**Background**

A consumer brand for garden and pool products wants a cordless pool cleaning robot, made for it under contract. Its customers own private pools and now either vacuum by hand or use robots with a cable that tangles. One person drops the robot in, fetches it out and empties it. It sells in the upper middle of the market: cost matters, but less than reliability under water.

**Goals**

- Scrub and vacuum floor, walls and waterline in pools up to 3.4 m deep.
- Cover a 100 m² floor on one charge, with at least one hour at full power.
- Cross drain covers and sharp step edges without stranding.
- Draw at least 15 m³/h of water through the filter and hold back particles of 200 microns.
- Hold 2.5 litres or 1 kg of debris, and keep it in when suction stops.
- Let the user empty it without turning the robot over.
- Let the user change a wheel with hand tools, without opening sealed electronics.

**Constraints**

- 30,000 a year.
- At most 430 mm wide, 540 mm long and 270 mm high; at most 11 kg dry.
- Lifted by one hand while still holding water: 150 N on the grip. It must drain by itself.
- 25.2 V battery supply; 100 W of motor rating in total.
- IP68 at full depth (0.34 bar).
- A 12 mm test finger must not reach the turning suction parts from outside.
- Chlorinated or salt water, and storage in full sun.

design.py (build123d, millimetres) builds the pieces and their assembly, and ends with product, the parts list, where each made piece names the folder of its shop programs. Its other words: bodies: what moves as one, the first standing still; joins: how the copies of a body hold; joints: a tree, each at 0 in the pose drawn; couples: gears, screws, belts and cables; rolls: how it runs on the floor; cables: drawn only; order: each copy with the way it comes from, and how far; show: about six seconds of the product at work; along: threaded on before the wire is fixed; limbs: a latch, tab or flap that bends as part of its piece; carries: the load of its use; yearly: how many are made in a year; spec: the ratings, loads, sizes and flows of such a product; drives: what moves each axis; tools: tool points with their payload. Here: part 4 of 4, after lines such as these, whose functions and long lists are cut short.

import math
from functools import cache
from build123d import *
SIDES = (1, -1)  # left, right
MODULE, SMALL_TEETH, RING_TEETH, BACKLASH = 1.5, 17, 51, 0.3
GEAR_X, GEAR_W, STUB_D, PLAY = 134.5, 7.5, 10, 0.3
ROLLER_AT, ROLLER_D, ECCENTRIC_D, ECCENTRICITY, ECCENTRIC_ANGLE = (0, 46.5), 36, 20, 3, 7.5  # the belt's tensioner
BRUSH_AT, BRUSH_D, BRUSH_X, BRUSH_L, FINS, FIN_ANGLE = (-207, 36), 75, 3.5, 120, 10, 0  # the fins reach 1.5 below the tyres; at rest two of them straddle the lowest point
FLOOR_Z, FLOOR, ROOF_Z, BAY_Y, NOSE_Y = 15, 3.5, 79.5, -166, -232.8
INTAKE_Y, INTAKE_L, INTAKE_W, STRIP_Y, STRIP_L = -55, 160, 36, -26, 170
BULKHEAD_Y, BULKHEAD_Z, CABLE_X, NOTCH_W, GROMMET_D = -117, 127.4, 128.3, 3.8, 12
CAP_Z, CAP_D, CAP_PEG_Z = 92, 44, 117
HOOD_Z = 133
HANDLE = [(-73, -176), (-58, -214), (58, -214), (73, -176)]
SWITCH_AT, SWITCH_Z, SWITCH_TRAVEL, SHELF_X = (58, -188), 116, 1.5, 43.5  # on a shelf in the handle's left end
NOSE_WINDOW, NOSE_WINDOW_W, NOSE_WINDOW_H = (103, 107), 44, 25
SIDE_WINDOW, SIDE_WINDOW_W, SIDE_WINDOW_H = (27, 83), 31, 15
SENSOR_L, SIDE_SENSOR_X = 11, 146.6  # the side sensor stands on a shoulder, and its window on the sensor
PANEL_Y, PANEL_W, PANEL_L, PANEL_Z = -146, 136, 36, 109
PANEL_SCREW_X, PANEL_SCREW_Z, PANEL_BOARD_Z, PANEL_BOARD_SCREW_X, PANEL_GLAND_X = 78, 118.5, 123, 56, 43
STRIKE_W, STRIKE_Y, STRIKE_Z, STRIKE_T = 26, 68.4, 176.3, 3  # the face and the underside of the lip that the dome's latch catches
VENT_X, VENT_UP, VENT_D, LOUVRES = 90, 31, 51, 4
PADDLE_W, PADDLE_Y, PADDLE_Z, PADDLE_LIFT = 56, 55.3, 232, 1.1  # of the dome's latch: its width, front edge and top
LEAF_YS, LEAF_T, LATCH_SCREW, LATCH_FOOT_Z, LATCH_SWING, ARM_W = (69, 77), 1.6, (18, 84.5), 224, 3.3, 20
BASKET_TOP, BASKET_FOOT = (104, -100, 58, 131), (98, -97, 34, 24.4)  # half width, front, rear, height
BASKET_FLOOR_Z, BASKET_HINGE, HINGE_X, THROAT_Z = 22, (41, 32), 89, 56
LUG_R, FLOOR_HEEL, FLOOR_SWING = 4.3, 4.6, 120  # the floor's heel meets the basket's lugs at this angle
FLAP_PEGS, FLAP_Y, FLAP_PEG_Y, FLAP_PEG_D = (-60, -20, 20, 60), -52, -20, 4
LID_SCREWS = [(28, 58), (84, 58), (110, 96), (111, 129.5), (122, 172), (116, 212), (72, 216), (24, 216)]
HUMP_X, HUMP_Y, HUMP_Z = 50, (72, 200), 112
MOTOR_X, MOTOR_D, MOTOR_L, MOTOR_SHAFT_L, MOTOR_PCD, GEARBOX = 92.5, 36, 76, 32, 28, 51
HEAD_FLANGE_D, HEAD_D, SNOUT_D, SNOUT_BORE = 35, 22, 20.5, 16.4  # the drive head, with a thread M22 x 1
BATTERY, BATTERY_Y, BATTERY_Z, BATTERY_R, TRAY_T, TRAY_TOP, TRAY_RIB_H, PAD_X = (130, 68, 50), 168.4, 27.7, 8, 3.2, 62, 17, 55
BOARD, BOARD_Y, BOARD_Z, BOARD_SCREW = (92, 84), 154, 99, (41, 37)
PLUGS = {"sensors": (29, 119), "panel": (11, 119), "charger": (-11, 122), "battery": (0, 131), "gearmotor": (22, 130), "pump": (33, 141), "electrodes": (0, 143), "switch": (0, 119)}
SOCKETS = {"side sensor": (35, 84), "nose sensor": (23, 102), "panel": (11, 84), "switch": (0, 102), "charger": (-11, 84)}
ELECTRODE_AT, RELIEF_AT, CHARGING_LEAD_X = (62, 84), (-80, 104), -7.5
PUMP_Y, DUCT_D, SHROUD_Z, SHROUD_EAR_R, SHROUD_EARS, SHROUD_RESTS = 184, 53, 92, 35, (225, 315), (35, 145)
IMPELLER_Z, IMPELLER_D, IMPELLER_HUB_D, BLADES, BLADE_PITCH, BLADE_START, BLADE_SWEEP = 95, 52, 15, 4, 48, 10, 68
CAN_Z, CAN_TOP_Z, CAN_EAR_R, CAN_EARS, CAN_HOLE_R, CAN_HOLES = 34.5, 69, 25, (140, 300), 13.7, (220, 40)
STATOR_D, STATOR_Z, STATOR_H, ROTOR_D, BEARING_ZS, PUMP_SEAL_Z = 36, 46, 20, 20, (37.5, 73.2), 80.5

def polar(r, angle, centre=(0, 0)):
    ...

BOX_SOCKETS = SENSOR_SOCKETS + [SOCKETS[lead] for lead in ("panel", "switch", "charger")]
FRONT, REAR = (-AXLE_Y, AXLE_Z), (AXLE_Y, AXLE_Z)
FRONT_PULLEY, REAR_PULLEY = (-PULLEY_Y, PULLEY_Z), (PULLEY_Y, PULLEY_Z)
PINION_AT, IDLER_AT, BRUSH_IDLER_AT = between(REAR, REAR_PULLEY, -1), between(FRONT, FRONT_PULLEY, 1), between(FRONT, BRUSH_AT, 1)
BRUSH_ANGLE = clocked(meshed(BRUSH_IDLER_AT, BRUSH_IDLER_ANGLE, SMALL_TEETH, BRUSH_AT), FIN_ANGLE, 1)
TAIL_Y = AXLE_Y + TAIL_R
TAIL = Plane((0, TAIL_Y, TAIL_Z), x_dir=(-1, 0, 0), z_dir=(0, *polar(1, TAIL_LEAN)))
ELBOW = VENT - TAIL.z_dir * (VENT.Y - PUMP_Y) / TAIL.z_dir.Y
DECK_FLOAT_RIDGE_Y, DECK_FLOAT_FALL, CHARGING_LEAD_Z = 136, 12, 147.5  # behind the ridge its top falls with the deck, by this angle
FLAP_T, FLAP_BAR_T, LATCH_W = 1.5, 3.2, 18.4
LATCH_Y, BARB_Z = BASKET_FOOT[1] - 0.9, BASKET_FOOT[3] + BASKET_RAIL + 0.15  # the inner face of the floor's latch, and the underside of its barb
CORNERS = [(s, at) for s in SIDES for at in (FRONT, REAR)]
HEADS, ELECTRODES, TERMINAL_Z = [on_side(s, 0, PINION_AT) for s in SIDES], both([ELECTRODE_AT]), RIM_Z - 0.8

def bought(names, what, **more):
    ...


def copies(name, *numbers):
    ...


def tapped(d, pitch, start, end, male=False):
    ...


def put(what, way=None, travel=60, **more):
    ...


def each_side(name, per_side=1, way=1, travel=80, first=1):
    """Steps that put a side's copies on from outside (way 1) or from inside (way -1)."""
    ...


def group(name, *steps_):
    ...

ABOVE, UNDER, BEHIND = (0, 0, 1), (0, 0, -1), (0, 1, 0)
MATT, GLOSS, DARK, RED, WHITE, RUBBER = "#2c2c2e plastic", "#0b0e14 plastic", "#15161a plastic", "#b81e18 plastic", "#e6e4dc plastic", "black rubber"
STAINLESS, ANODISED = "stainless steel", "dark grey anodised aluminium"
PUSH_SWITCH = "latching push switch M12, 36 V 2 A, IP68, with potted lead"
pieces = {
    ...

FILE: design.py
    **bought("Gland", "GLAND M12"), **bought("Lock nut", "gland lock nut M12 x 1.5, A4", finish=STAINLESS, material="stainless steel 316", threads=[tapped(12, 1.5, (0, 0, 0), (0, 0, 3))]),
    **{name: piece for kind, poles in (("Power", 3), ("Sensor", 4), ("Panel", 5), ("Switch", 6)) for name, piece in {
        **bought(f"{kind} socket", f"keyed M8 panel socket, {poles} poles, 4 A, IP68, with O-ring", finish=STAINLESS, grams=6, threads=[tapped(8, 0.5, (0, 0, 0), (0, 0, -8), True), tapped(8, 1, (0, 0, 11), (0, 0, 4), True)]),
        **bought(f"{kind} plug", f"keyed M8 plug, {poles} poles, 4 A, IP68, moulded on its lead", finish=DARK, grams=7, threads=[tapped(8, 1, (0, 0, 4), (0, 0, 11))])}.items()},
    **bought("Socket nut", "panel nut M8 x 0.5, A4", finish=STAINLESS, material="stainless steel 316", threads=[tapped(8, 0.5, (0, 0, 0), (0, 0, 2.5))]),
    **bought("Grommet", "split grommet for a 12 hole and a 2.5 cable, EPDM", finish=RUBBER, material="rubber EPDM"),
    **bought("Wall seal", "self-adhesive closed-cell EPDM foam tape 3 x 4, 315 long", finish=RUBBER, material="foam"),
    **bought("Bulkhead seal", "self-adhesive closed-cell EPDM foam tape 3 x 4, 260 long", finish=RUBBER, material="foam"),
    **bought("Wave washer", "wave washer for a 16 bearing, 1.5 high, 12 N at 0.8", finish="steel", material="spring steel", grams=0.1),
    **bought("Tail seal", "self-adhesive closed-cell EPDM foam tape 3 x 4, 320 long", finish=RUBBER, material="foam"),
    **bought("Belt", "double-sided timing belt HTD D8M-656, 9 wide, polyurethane with aramid cords", finish="#1e1e20 plastic", material="TPU", grams=40),
    **bought("Switch", PUSH_SWITCH, finish=STAINLESS, grams=8, threads=[tapped(12, 0.75, (0, 0, 0), (0, 0, -12), True)]), **bought("Switch button", PUSH_SWITCH, finish=RED, grams=1),
    **bought("Switch nut", "panel nut M12 x 0.75, A4", finish=STAINLESS, material="stainless steel 316", threads=[tapped(12, 0.75, (0, 0, 0), (0, 0, 2))]),
    **bought("Head nut", "panel nut M22 x 1, A4", finish=STAINLESS, material="stainless steel 316", threads=[tapped(HEAD_D, 1, (0, 0, 0), (0, 0, 4))]),
    **bought("Relief valve", "pressure relief valve M12 x 1.5 for battery boxes, opens outward at 0.2 bar, IP68, with O-ring", finish=DARK, grams=3, threads=[tapped(12, 1.5, (0, 0, 0), (0, 0, -8), True)]),
    **bought("Drive O-ring", "ORING 22x1.5", material="rubber FKM"), **bought("Pump O-ring", "ORING 27x2", material="rubber FKM"), **bought("Electrode O-ring", "ORING 4x1", material="rubber FKM"),
    **bought("Ring terminal", "crimp ring terminal M4, tinned", finish="steel", material="copper", grams=0.5),
    **bought("Hinge pin", "grooved pin ISO 8740 4 x 10 A4", finish=STAINLESS, material="stainless steel 316"), **bought("Clip", "DIN6799 6", material="stainless steel 316"),
    **bought("Axle washer", "mudguard washer 5.3 x 30 x 1.5 A4", finish=STAINLESS, material="stainless steel 316"), **bought("Stub washer", "large washer ISO 7093 M4 A4", finish=STAINLESS, material="stainless steel 316"),
    **{name: piece for names, size in (
        ("Axle screw", "ISO7380 M5x10"), ("Pinion screw", "ISO7380 M4x10"), ("Impeller screw", "ISO7380 M3x10"), ("Motor screw", "ISO4762 M3x10"),  # each with a locking patch on its thread
        ("Electrode", "ISO7380 M4x10"), ("Electrode nut", "ISO4032 M4"),  # the two electrodes tell water from air
        ("Pulley screw, Lid screw, Box screw, Shell screw, Support screw, Dome screw, Panel screw, Eccentric screw", "TAPPING 3.5x13"), ("Idler screw, Tail screw, Shroud screw", "TAPPING 3.5x9.5"),
        ("Flank screw", "TAPPING 3.5x22"), ("Can screw, Board screw, Key board screw, Cover screw, Latch screw", "TAPPING 2.9x9.5"))
       for name, piece in bought(names, size, material="stainless steel 316", finish=STAINLESS).items()},
}

bodies = {
    "frame": ["Chassis-1"],
    "basket": ["Basket-1", "Basket lid-1", "Dome cap-1", "Dome chin-1", "Dome tail-1", "Red strip-1", "Dome float-1", "Dome latch-1", "Basket seal-1", "Front mesh-1", "Rear mesh-1",
               *copies("Side mesh", 1, 2), *copies("Latch screw", 1, 2), *copies("Hinge pin", 1, 2), *copies("Dome screw", 1, 2, 3, 4)],
    "basket floor": ["Basket floor-1", "Intake flap-1", "Flap bar-1"],
    "switch": ["Switch button-1"],
}
joins = [["Leak sensor-1", "Main board-1", "glue"], ["Tail seal-1", "Tail panel-1", "glue"], ["Panel back-1", "Panel window-1", "glue"], ["Tail cap-1", "Chassis-1", "snap"], ["Guide strip-1", "Chassis-1", "snap"], ["Bulkhead seal-1", "Chassis-1", "glue"],
         ["Deck float-1", "Box lid-1", "press"], ["Dome chin-1", "Dome cap-1", "glue"], ["Dome tail-1", "Dome cap-1", "glue"], ["Red strip-1", "Dome cap-1", "glue"],
         ["Basket lid-1", "Basket-1", "snap"], ["Intake flap-1", "Basket floor-1", "press"], ["Flap bar-1", "Basket floor-1", "weld"],
         *(["Basket-1", cloth, "overmould"] for cloth in ("Front mesh-1", "Rear mesh-1", "Side mesh-1", "Side mesh-2")), *([key, "Panel board-1", "glue"] for key in copies("Key pad", 1, 2, 3))]
joints, couples, drives = [], [], []
for n, (s, side) in enumerate(zip(SIDES, ("left", "right")), 1):
    front, rear = 2 * n - 1, 2 * n
    wheel_of = lambda k: [*(f"{name}-{k}" for name in ("Wheel gear", "Wheel", "Tyre", "Hub disc", "Hub trim")), *copies("Wheel bush", k, k + 4)]
    turning = {
        "rear wheel": (REAR, wheel_of(rear)), "front wheel": (FRONT, wheel_of(front)),
        "pinion": (PINION_AT, [f"Pinion-{n}", f"Gearmotor shaft-{n}", f"Pinion screw-{n}"]),
        "rear pulley": (REAR_PULLEY, [f"Pulley-{rear}", f"Pulley flange-{rear}"]), "front pulley": (FRONT_PULLEY, [f"Pulley-{front}", f"Pulley flange-{front}"]),
        "idler": (IDLER_AT, [f"Idler-{front}"]), "brush idler": (BRUSH_IDLER_AT, [f"Idler-{rear}"]), "tension roller": (ROLLER_AT, [f"Tension roller-{n}"]),
        "brush": (BRUSH_AT, [f"Brush shaft-{n}", f"Brush sleeve-{n}", f"Brush gear-{n}", *copies("Clip", n, n + 2), *copies("Brush core", front, rear)]),
    }
    for name, (at, members) in turning.items():
        bodies[f"{side} {name}"] = members
        joints.append({"name": f"{side} {name}", "type": "hinge", "on": "frame", "moves": f"{side} {name}", "at": [s * GEAR_X, *at], "axis": [1, 0, 0]})
    bodies[f"{side} pump"] = [f"Pump shaft-{n}", f"Pump rotor-{n}", f"Impeller-{n}", f"Impeller screw-{n}", *copies("Bearing inner ring", n, n + 2)]
    joints.append({"name": f"{side} pump", "type": "hinge", "on": "frame", "moves": f"{side} pump", "at": [s * VENT_X, PUMP_Y, IMPELLER_Z], "axis": [0, 0, 1]})
    step_up = RING_TEETH / SMALL_TEETH
    couples += [{"follows": f"{side} {follows}", "drive": f"{side} {drive}", **how, "between": pair} for follows, drive, how, pair in (
        ("pinion", "rear wheel", {"ratio": -step_up}, [f"Pinion-{n}", f"Wheel gear-{rear}"]),
        ("rear pulley", "pinion", {"ratio": -1}, [f"Pulley-{rear}", f"Pinion-{n}"]),
        ("front pulley", "rear pulley", {"belt": f"Belt-{n}", "ratio": 1}, [f"Pulley-{front}", f"Pulley-{rear}"]),
        ("tension roller", "rear pulley", {"belt": f"Belt-{n}", "crossed": True}, [f"Tension roller-{n}", f"Pulley-{rear}"]),
        ("idler", "front pulley", {"ratio": -1}, [f"Idler-{front}", f"Pulley-{front}"]),
        ("front wheel", "idler", {"ratio": -1 / step_up}, [f"Wheel gear-{front}", f"Idler-{front}"]),
        ("brush idler", "front wheel", {"ratio": -step_up}, [f"Idler-{rear}", f"Wheel gear-{front}"]),
        ("brush", "brush idler", {"ratio": -1}, [f"Brush gear-{n}", f"Idler-{rear}"]))]
    drives += [{"joint": f"{side} rear wheel", "by": [f"Gearmotor-{n}", f"Gearmotor shaft-{n}"], "rated": 2.2, "peak": 5, "speed": 160, "brake": False},
               {"joint": f"{side} pump", "by": [f"Pump stator-{n}", f"Pump rotor-{n}"], "rated": 0.12, "peak": 0.17, "speed": 16800, "brake": False}]
    flank = f"{side.title()} panel-1"
    joins += [[f"{a}-{n}", b, how] for a, b, how in (
        ("Tail window", "Tail panel-1", "glue"), ("Duct seal", f"Shroud-{n}", "glue"), ("Nose bezel", "Top shell-1", "glue"), ("Nose window", f"Nose bezel-{n}", "glue"),
        ("Nose sensor", f"Nose bezel-{n}", "glue"), ("Side window", flank, "glue"), ("Side sensor", flank, "glue"), ("Drain flap", "Chassis-1", "snap"),
        ("Hinge pin", "Basket-1", "press"), ("Brush bush", "Chassis-1", "press"), ("Wall seal", "Chassis-1", "glue"), ("Grommet", "Chassis-1", "snap"),
        ("Clip", f"Brush shaft-{n}", "snap"), ("Battery pad", "Box lid-1", "glue"), ("Pump head", f"Motor can-{n}", "press"), ("Pump stator", f"Motor can-{n}", "glue"),
        ("Pump rotor", f"Pump shaft-{n}", "glue"), ("Bearing outer ring", f"Motor can-{n}", "press"), ("Bearing inner ring", f"Pump shaft-{n}", "press"))]
    joins += [[f"Clip-{n + 2}", f"Brush shaft-{n}", "snap"], [f"Bearing inner ring-{n + 2}", f"Pump shaft-{n}", "press"],
              *([seal_, f"Drive head-{n}", "press"] for seal_ in copies("Lip seal", n, n + 2)), *([seal_, f"Pump head-{n}", "press"] for seal_ in copies("Lip seal", n + 4, n + 6))]
    joins += [[f"Bearing outer ring-{n + 2}", f"Pump head-{n}", "glue"]]  # it slides until the wave washer has set the preload, and retaining compound then cures round it
    for k in (front, rear):
        joins += [[f"Stub axle-{k}", "Chassis-1", "press"], [f"Tyre-{k}", f"Wheel-{k}", "press"], [f"Hub disc-{k}", f"Wheel-{k}", "snap"], [f"Hub trim-{k}", f"Hub disc-{k}", "weld"],
                  [f"Pulley flange-{k}", f"Pulley-{k}", "weld"], [f"Brush core-{k}", f"Brush sleeve-{n}", "press"], *([bush, f"Wheel gear-{k}", "press"] for bush in copies("Wheel bush", k, k + 4))]
LIFT = 290
joints += [
    {"name": "basket", "type": "slide", "on": "frame", "moves": "basket", "at": [0, -20, BASKET_TOP[3]], "axis": [0, 0, 1], "range": [0, LIFT], "comes_out": True, "after": {"dome latch": LATCH_SWING}, "holds_by": "hand"},
    {"name": "basket floor", "type": "hinge", "on": "basket", "moves": "basket floor", "at": [0, *BASKET_HINGE], "axis": [1, 0, 0], "range": [0, FLOOR_SWING],
     "after": {"dome latch": LATCH_SWING, "basket": LIFT, "latch": 9}, "holds_by": ["Basket floor-1", "Basket-1"]},
    {"name": "switch", "type": "slide", "on": "frame", "moves": "switch", "at": [*SWITCH_AT, SWITCH_Z], "axis": [0, 0, -1], "range": [0, SWITCH_TRAVEL], "holds_by": ["Switch button-1", "Switch-1"]},
]

order = [
    put("Chassis-1"),
    *(put(copies("Stub axle", 2 * k + 1, 2 * k + 2), path=[[-60 * s, 0, 0], [0, 0, 120]]) for k, s in enumerate(SIDES)),
    put("Guide strip-1", ABOVE, 170), put(copies("Drain flap", 1, 2), BEHIND, 30),
    put("Charging socket-1", BEHIND, 30), put("Lock nut-2", path=[[0, -30, 0], [0, 0, 100]]), put("Tail cap-1", BEHIND, 30),
    *(put(f"Brush bush-{k + 1}", path=[[-10 * s, 0, 0], [0, -60, 0]]) for k, s in enumerate(SIDES)),
    put("Centre support-1", UNDER, 80), put(copies("Support screw", 1, 2), UNDER, 90),
]
for n, s in enumerate(SIDES, 1):
    order += [group(f"brush {n}", put(f"Brush sleeve-{n}"), put(f"Brush core-{2 * n - 1}", (-s, 0, 0), 70), put(f"Brush core-{2 * n}", (s, 0, 0), 70)),
              put(f"@brush {n}", path=[[4.2 * s, 0, 0], [0, -90, 0]]), put(f"Brush shaft-{n}", (s, 0, 0), 170), put(f"Brush gear-{n}", (s, 0, 0)),
              put(copies("Clip", n, n + 2), path=[[0, *polar(-9, BRUSH_ANGLE)], [0, 0, -60]])]
motor_steps, pump_steps = [], []
for n, s in enumerate(SIDES, 1):
    order += [group(f"drive {n}", put([f"Gearmotor-{n}", f"Gearmotor shaft-{n}"]), put(f"Drive head-{n}", (s, 0, 0), 45), put(copies("Motor screw", *range(4 * n - 3, 4 * n + 1)), (s, 0, 0), 50),
                    put(f"Lip seal-{n}", (s, 0, 0), 35), put(f"Lip seal-{n + 2}", (s, 0, 0), 35)),
              group(f"rotor {n}", put(f"Pump shaft-{n}"), put(f"Pump rotor-{n}", UNDER, 50), put([f"Bearing outer ring-{n + 2}", f"Bearing inner ring-{n + 2}"], ABOVE, 40)),
              group(f"pump {n}", put(f"Motor can-{n}"), put([f"Bearing outer ring-{n}", f"Bearing inner ring-{n}"], ABOVE, 40), put(f"Pump stator-{n}", ABOVE, 40), put(f"@rotor {n}", ABOVE, 50),
                    put(f"Wave washer-{n}", ABOVE, 40), put(f"Pump head-{n}", ABOVE, 50), put(f"Lip seal-{n + 4}", ABOVE, 40), put(f"Lip seal-{n + 6}", ABOVE, 40), put(f"Pump O-ring-{n}", ABOVE, 40))]
    motor_steps += [put(f"@drive {n}", path=[[-30.5 * s, 0, 0], [0, 0, 70]]), put(f"Drive O-ring-{n}", (s, 0, 0), 40), put(f"Head nut-{n}", (s, 0, 0), 40)]
    pump_steps += [put(f"@pump {n}", UNDER, 50), put(copies("Can screw", 2 * n - 1, 2 * n), UNDER, 50), put(f"Impeller-{n}", ABOVE, 40), put(f"Impeller screw-{n}", ABOVE, 40)]
each_lead = lambda part: [*copies(f"Sensor {part}", 1, 2, 3, 4), *(f"{kind} {part}-1" for kind in ("Panel", "Switch", "Power"))]
order += [
    group("board", put("Main board-1"), put("Leak sensor-1", UNDER, 20)),
    group("lid", put("Box lid-1"), put(copies("Electrode O-ring", 1, 2), ABOVE, 30), put(copies("Electrode", 1, 2), ABOVE, 30), put(copies("Ring terminal", 1, 2), UNDER, 30), put(copies("Electrode nut", 1, 2), UNDER, 30),
          put("Relief valve-1", ABOVE, 30), put("Lock nut-3", UNDER, 30), put(each_lead("socket"), ABOVE, 30), put(copies("Socket nut", *range(1, len(BOX_SOCKETS) + 1)), UNDER, 50),
          *pump_steps, put("@board", UNDER, 80), put(copies("Board screw", 1, 2, 3, 4), UNDER, 80), put(copies("Battery pad", 1, 2), UNDER, 60)),
    group("box", put("Motor box-1"), *motor_steps, put("Battery tray-1", ABOVE, 70), put("Battery-1", ABOVE, 70), put("Box gasket-1", ABOVE, 20), put("@lid", ABOVE, 70),
          put(copies("Lid screw", *range(1, 2 * len(LID_SCREWS) + 1)), ABOVE, 70)),
    put("@box", ABOVE, 170), put(copies("Box screw", 1, 2, 3, 4), UNDER, 80),
    put(copies("Shroud", 1, 2), ABOVE, 80), put(copies("Shroud screw", 1, 2, 3, 4), ABOVE, 110), put(copies("Duct seal", 1, 2), ABOVE, 60),
    group("outlet", put("Tail panel-1"), put(copies("Tail window", 1, 2), tuple(TAIL.z_dir), 20), put("Tail seal-1", tuple(TAIL.y_dir), 20)),
    put("@outlet", ABOVE, 100), *each_side("Tail screw"), put("Deck float-1", ABOVE, 90),
    *each_side("Pinion"), *each_side("Pinion screw"), *each_side("Idler", 2), *each_side("Stub washer", 2), *each_side("Idler screw", 2),
]
for k, (s, _) in enumerate(CORNERS, 1):
    order += [group(f"hub {k}", put(f"Wheel gear-{k}"), put(f"Wheel bush-{k}", (-s, 0, 0), 40), put(f"Wheel bush-{k + 4}", (s, 0, 0), 20)), put(f"@hub {k}", (s, 0, 0), 70),
              group(f"pulley {k}", put(f"Pulley-{k}"), put(f"Pulley flange-{k}", (s, 0, 0), 10)), group(f"wheel {k}", put(f"Wheel-{k}"), put(f"Tyre-{k}", (s, 0, 0), 40)), group(f"disc {k}", put(f"Hub disc-{k}"), put(f"Hub trim-{k}", (s, 0, 0), 10))]
for n, s in enumerate(SIDES, 1):  # each belt is laid round its two pulleys, and the three go on together
    order += [group(f"belt {n}", put([f"@pulley {2 * n - 1}", f"@pulley {2 * n}"]), put(f"Belt-{n}", in_place="wound")), put(f"@belt {n}", (s, 0, 0), 80)]
order += [*each_side("Stub washer", 2, first=5), *each_side("Pulley screw", 2), *each_side("Tension roller"), *each_side("Eccentric"), *each_side("Eccentric screw")]
for n, (s, flank) in enumerate(zip(SIDES, ("Left panel-1", "Right panel-1")), 1):  # the side sensor's plug goes through the open hole, and the split grommet follows
    order += [group(f"flank {n}", put(flank), put(f"Side sensor-{n}", (s, 0, 0), 45), put(f"Side window-{n}", (s, 0, 0), 35)), put(f"@flank {n}", (s, 0, 0), 70),
              put(copies("Flank screw", 3 * n - 2, 3 * n - 1, 3 * n), path=[[-30 * s, 0, 0], [0, 0, 140]]), put(f"Grommet-{n}", path=[[-12 * s, 0, 0], [0, 0, 100]]),
              group(f"eye {n}", put(f"Nose bezel-{n}"), put(f"Nose window-{n}", BEHIND, 20), put(f"Nose sensor-{n}", BEHIND, 20))]
order += [
    *(put(f"@wheel {k}", (s, 0, 0), 50) for k, (s, _) in enumerate(CORNERS, 1)), *each_side("Axle washer", 2, travel=30), *each_side("Axle screw", 2, travel=30),
    *(put(f"@disc {k}", (s, 0, 0), 40) for k, (s, _) in enumerate(CORNERS, 1)),
    group("key board", put("Panel board-1"), put(copies("Key pad", 1, 2, 3), ABOVE, 10)), group("panel back", put("Panel back-1"), put("Gland-1", UNDER, 20), put("Lock nut-1", ABOVE, 20)),
    group("panel", put("Panel window-1"), put("@key board", UNDER, 30), put(copies("Key board screw", 1, 2), UNDER, 30), put("@panel back", UNDER, 30)),
    group("shell", put("Top shell-1"), put(["@eye 1", "@eye 2"], (0, -1, 0), 40), put("@panel", ABOVE, 90), put(copies("Panel screw", 1, 2), UNDER, 60),
          put(["Switch-1", "Switch button-1"], ABOVE, 50), put("Switch nut-1", UNDER, 50)),
    put(copies("Wall seal", 1, 2), ABOVE, 60), put("Bulkhead seal-1", ABOVE, 60),
    put("@shell", ABOVE, 130),  # its leads drop into the bulkhead's notches as it comes down
    put(copies("Shell screw", 1, 2, 3, 4), UNDER, 140), put(copies("Shell screw", 5, 6, 7, 8), ABOVE, 110),
    put(each_lead("plug"), ABOVE, 70), put("Deck cover-1", ABOVE, 40), put(copies("Cover screw", 1, 2), ABOVE, 40),
    group("dome", put("Dome cap-1"), put("Dome chin-1", (0, -0.35, -1), 60), put("Dome tail-1", BEHIND, 40), put("Red strip-1", (0, -1, 0), 40), put("Dome latch-1", UNDER, 90), put(copies("Latch screw", 1, 2), UNDER, 90)),
    group("frame", put(["Front mesh-1", "Rear mesh-1", "Side mesh-1", "Side mesh-2"]), put("Basket-1", ABOVE, 120)),  # the frame is moulded onto the meshes, not slid over them
    group("floor", put("Basket floor-1"), put("Intake flap-1", ABOVE, 20), put("Flap bar-1", ABOVE, 20)),
    group("basket", put("Basket lid-1"), put("Dome float-1", ABOVE, 80), put("@dome", ABOVE, 110), put(copies("Dome screw", 1, 2, 3, 4), UNDER, 110),
          put("Basket seal-1", UNDER, 30), put("@frame", UNDER, 40), put("@floor", UNDER, 60), *each_side("Hinge pin", travel=50)),
    put("@basket", ABOVE, 220),
]

# Rails
#   25.2 V, 10 A fuse: from the battery through its protection board and the main transistor Q1. The switch in the handle is in Q1's gate line: pressed out, it cuts
#     the drives and all else without the controller. When a run has ended, the controller cuts gear motors (Q3) and range sensors (Q5), and puts the bridges to sleep
#   5 V, 1 A: step-down converter on the main board, fed by Q1 or by the charger, for the range sensors and the key board
#   3.3 V, 0.3 A: a regulator on each board, for controller, inertial sensor, touch keys and radio
# Loads and inputs, each with its plug on the main board
#   battery and its thermistor: J1, three cores of 1 mm2
#   pump motors, 1.7 A and 2.5 A peak: a DRV8313 each, commutated by the voltage on the open phase, J2 and J3, three phases of 0.35 mm2
#   gear motors with driver and Hall encoder, 0.6 A and 1.3 A peak: J4 and J5, supply, speed, direction and pulses
#   nose and side sensors: J6 and J7, three cores each; key board, which chooses the programme on land: J8, supply and serial line
#   charging socket, 29.4 V 2 A: J9, through a diode and Q2, which the controller closes only while the thermistor reads 0 to 45 C
#   water electrodes: J10; power and stop switch: J11
#   leak sensor, soldered to the main board: once water joins its two tracks, the controller ends the run and keeps Q2 open
# Each lead outside the box has its own sealed plug on the lid, so that shell and flanks come off with the box shut; each kind has its own number of poles
def lead(d, *way, side=1, finish=RUBBER):
    mirrored = lambda v: [side * v[0], v[1], v[2]]
    return {"d": d, "finish": finish, "through": [["frame", mirrored(at), mirrored(heading)] for at, heading in way]}


def to_socket(plug, socket, dx=0):
    """Inside the box: from a plug on the board's front edge to the back of a socket in the lid."""
    (x, y), z = SOCKETS[socket], BOARD_Z - 4.5
    return [((PLUGS[plug][0] + dx, BOARD_Y - BOARD[1] / 2, z), AHEAD), *([((x, y + 9.5, z), AHEAD)] if y < 100 else []), ((x, y, HUMP_Z - 8), ABOVE)]


def from_plug(socket, heading):
    """Outside: up out of the plug on a socket, and over toward heading."""
    (x, y), top = SOCKETS[socket], HUMP_Z + 32
    return [((x, y, top), ABOVE), ((x + 10 * heading[0], y + 10 * heading[1], top + 10), heading)]


def to_nose(z):
    """Along the side wall, and through the bulkhead's notch at this height."""
    return [((CABLE_X - 1, 40, z + 8), AHEAD), ((CABLE_X - 1, -20, z + 1), AHEAD), ((CABLE_X, BULKHEAD_Y, z), AHEAD)]


AHEAD, OUTWARD, INWARD = (0, -1, 0), (1, 0, 0), (-1, 0, 0)
PLUG_Z, LEAD_HOLE = BOARD_Z - 9, polar(CAN_HOLE_R, CAN_HOLES[0], (VENT_X, PUMP_Y))
ROUND_WELL = [((36, 71, 154), OUTWARD), ((102, 72, 150), (1, -0.2, -0.2)), *to_nose(BULKHEAD_Z - 2), ((108, -124, 116), (-1, 0, -0.7))]
cables = [  # the leads of battery and gearmotors lie in loops, so that they are plugged with the lid held 120 above the box
    lead(4, ((0, BATTERY_Y - BATTERY[1] / 2, 68), AHEAD), ((0, 119, 57), (0, -0.3, -1)), ((0, 98, 39), AHEAD), ((0, 91, 39), AHEAD), ((0, 75, 57), ABOVE), ((0, 93, 75), BEHIND), ((0, 118, 75), BEHIND),
         ((*PLUGS["battery"], PLUG_Z - 2), ABOVE), finish="#b02018 plastic"),
    lead(3, *to_socket("panel", "panel")), lead(3, *to_socket("charger", "charger")), lead(2.5, *to_socket("switch", "switch")),
    lead(3, *from_plug("panel", (0.6, -0.8, 0)), *ROUND_WELL, ((PANEL_GLAND_X + 16, PANEL_Y + 8, PANEL_Z - 39), (-1, -0.5, 0)), ((PANEL_GLAND_X, PANEL_Y, PANEL_Z - 25), ABOVE), ((PANEL_GLAND_X, PANEL_Y, PANEL_BOARD_Z - 4), ABOVE)),
    lead(2.5, *from_plug("switch", AHEAD), ((0, 83, 154), AHEAD), ((12, 71, 154), OUTWARD), *ROUND_WELL, ((60, -124, 96), INWARD), ((-SWITCH_AT[0] + 20, -124, 92), INWARD), ((-SWITCH_AT[0], -146, 90), AHEAD),
         ((-SWITCH_AT[0], SWITCH_AT[1] + 9, SWITCH_Z - 29), AHEAD), ((-SWITCH_AT[0], SWITCH_AT[1], SWITCH_Z - 20), ABOVE), side=-1),
    lead(3, *from_plug("charger", BEHIND), *(((CHARGING_LEAD_X, y, CHARGING_LEAD_Z), BEHIND) for y in (126, 193)), ((-5, 207, 133), UNDER), ((0, 206.5, 102), UNDER), ((0, TAIL_Y - 19, CAP_Z), BEHIND)),
]

for s in SIDES:
    cables += [
        lead(3, ((MOTOR_X - MOTOR_L, *PINION_AT), INWARD), ((6.5, 103, 54), AHEAD), ((6.5, 93, 50), (0, -1, -0.4)), ((19, 82, 42), OUTWARD), ((72, 82, 42), OUTWARD), ((84, 82, 53), ABOVE), ((72, 82, 64), INWARD),
             ((36, 84, 66), INWARD), ((22, 100, 75), (0, 1, 0.4)), ((22, 119, 79), BEHIND), ((*PLUGS["gearmotor"], PLUG_Z), ABOVE), side=s),
        lead(2.5, ((*LEAD_HOLE, STATOR_Z - 3), UNDER), ((*LEAD_HOLE, CAN_Z + 0.5), UNDER), ((LEAD_HOLE[0] - 2, LEAD_HOLE[1] - 8.5, 26.2), (-0.25, -1, 0)), ((73, 146, 42), ABOVE), ((71, 138, 62), (-0.2, -0.5, 1)),
             ((56, 129, 74), INWARD), ((*PLUGS["pump"], PLUG_Z), ABOVE), side=s),
        lead(1, ((ELECTRODE_AT[0], ELECTRODE_AT[1] + 13, TERMINAL_Z - 0.8), BEHIND), ((52, 106, 76.5), INWARD), ((36, 108, 80), (-1, 0.4, 0.3)), ((14, 136, 82), (-0.6, 1, 0)), ((1, PLUGS["electrodes"][1], PLUG_Z + 1), ABOVE), side=s),
        lead(2.5, *to_socket("sensors", "side sensor", 3), side=s), lead(2.5, *to_socket("sensors", "nose sensor", -3), side=s),
        lead(2.5, *from_plug("side sensor", OUTWARD), ((100, 82, 138), (1, -0.4, -0.3)), ((119, 58, 122), (0.1, -1, -0.6)), ((118, SIDE_WINDOW[0], 94), UNDER), ((128, *SIDE_WINDOW), OUTWARD),
             ((SIDE_SENSOR_X, *SIDE_WINDOW), OUTWARD), side=s),
        lead(2.5, *from_plug("nose sensor", OUTWARD), ((100, 97, 146), (1, -0.4, -0.2)), *to_nose(BULKHEAD_Z - 5),
             ((124, -140, 120), AHEAD), ((NOSE_WINDOW[0], -200, NOSE_WINDOW[1] + 2.5), AHEAD), ((NOSE_WINDOW[0], -214, NOSE_WINDOW[1] + 2.5), AHEAD), side=s),
    ]

product = {
    "name": "Cordless pool cleaning robot",
    "yearly": 30000,
    "pieces": pieces,
    "bodies": bodies,
    "joins": joins,
    "joints": joints,
    "couples": couples,
    "drives": drives,
    "limbs": [
        {"name": "latch", "of": "Basket floor-1", "box": [[-9.2, LATCH_Y - 3, BASKET_FLOOR_Z + 3], [9.2, LATCH_Y + 3, 46]], "at": [0, LATCH_Y - 0.9, BASKET_FLOOR_Z + 3], "axis": [1, 0, 0], "range": [0, 9]},
        {"name": "flap", "of": "Intake flap-1", "box": [[-90, -15, -1], [90, 20, 3]], "at": [0, FLAP_Y - 15, THROAT_Z + FLAP_T], "axis": [1, 0, 0], "range": [0, 70]},
        {"name": "dome latch", "of": "Dome latch-1", "box": [[-PADDLE_W, PADDLE_Y - 1, STRIKE_Z - 10], [PADDLE_W, sum(LEAF_YS) / 2, PADDLE_Z + 1]], "at": [0, sum(LEAF_YS) / 2, PADDLE_Z - LEAF_T / 2], "axis": [-1, 0, 0], "range": [0, LATCH_SWING]},
    ],
    "rolls": {"along": [0, -1, 0], "wheels": [[f"{side} {end} wheel", f"Tyre-{k}"] for k, (side, end) in enumerate(((a, b) for a in ("left", "right") for b in ("front", "rear")), 1)]},
    "tools": [{"on": "Basket floor-1", "at": [0, INTAKE_Y, BASKET_FLOOR_Z], "payload_kg": 1}],
    "cables": cables,
    "order": order,
    "show": [
        {"move": {"roll": 260, "left pump": 1800, "right pump": 1800, "flap": 60}, "seconds": 2.5},
        {"move": {"roll": 0, "left pump": 2880, "right pump": 2880, "flap": 0}, "seconds": 1.5},
        {"move": {"switch": SWITCH_TRAVEL, "dome latch": LATCH_SWING}, "seconds": 0.3},
        {"move": {"basket": LIFT}, "seconds": 1},
        {"move": {"latch": 9}, "seconds": 0.2},
        {"move": {"basket floor": 80}, "seconds": 0.8},
    ],
    "carries": [{"on": ["Basket floor-1"], "newtons": 10}],  # debris
    "spec": {
        "grams": 9800,
        "size": [385, 488, 243], "volts": 25.2, "watts": 100, "ip": 68,
        "loads": [{"in": "Motor box-1", "bar": 0.34},  # the water presses from outside, 3.4 m deep
                  {"on": "Top shell-1", "newtons": 150, "way": [0, -1, 0], "at": [0, HANDLE[1][1] + 1, HOOD_Z - 15]}],
        "flows": [{"of": "water", "bar": 0.05, "in": [0, INTAKE_Y, FLOOR_Z + 2], "out": [s * VENT_X, PUMP_Y + 14, ELBOW.Z + 8], "open": {"flap": 60}, "bore": 20} for s in SIDES],
    },
}
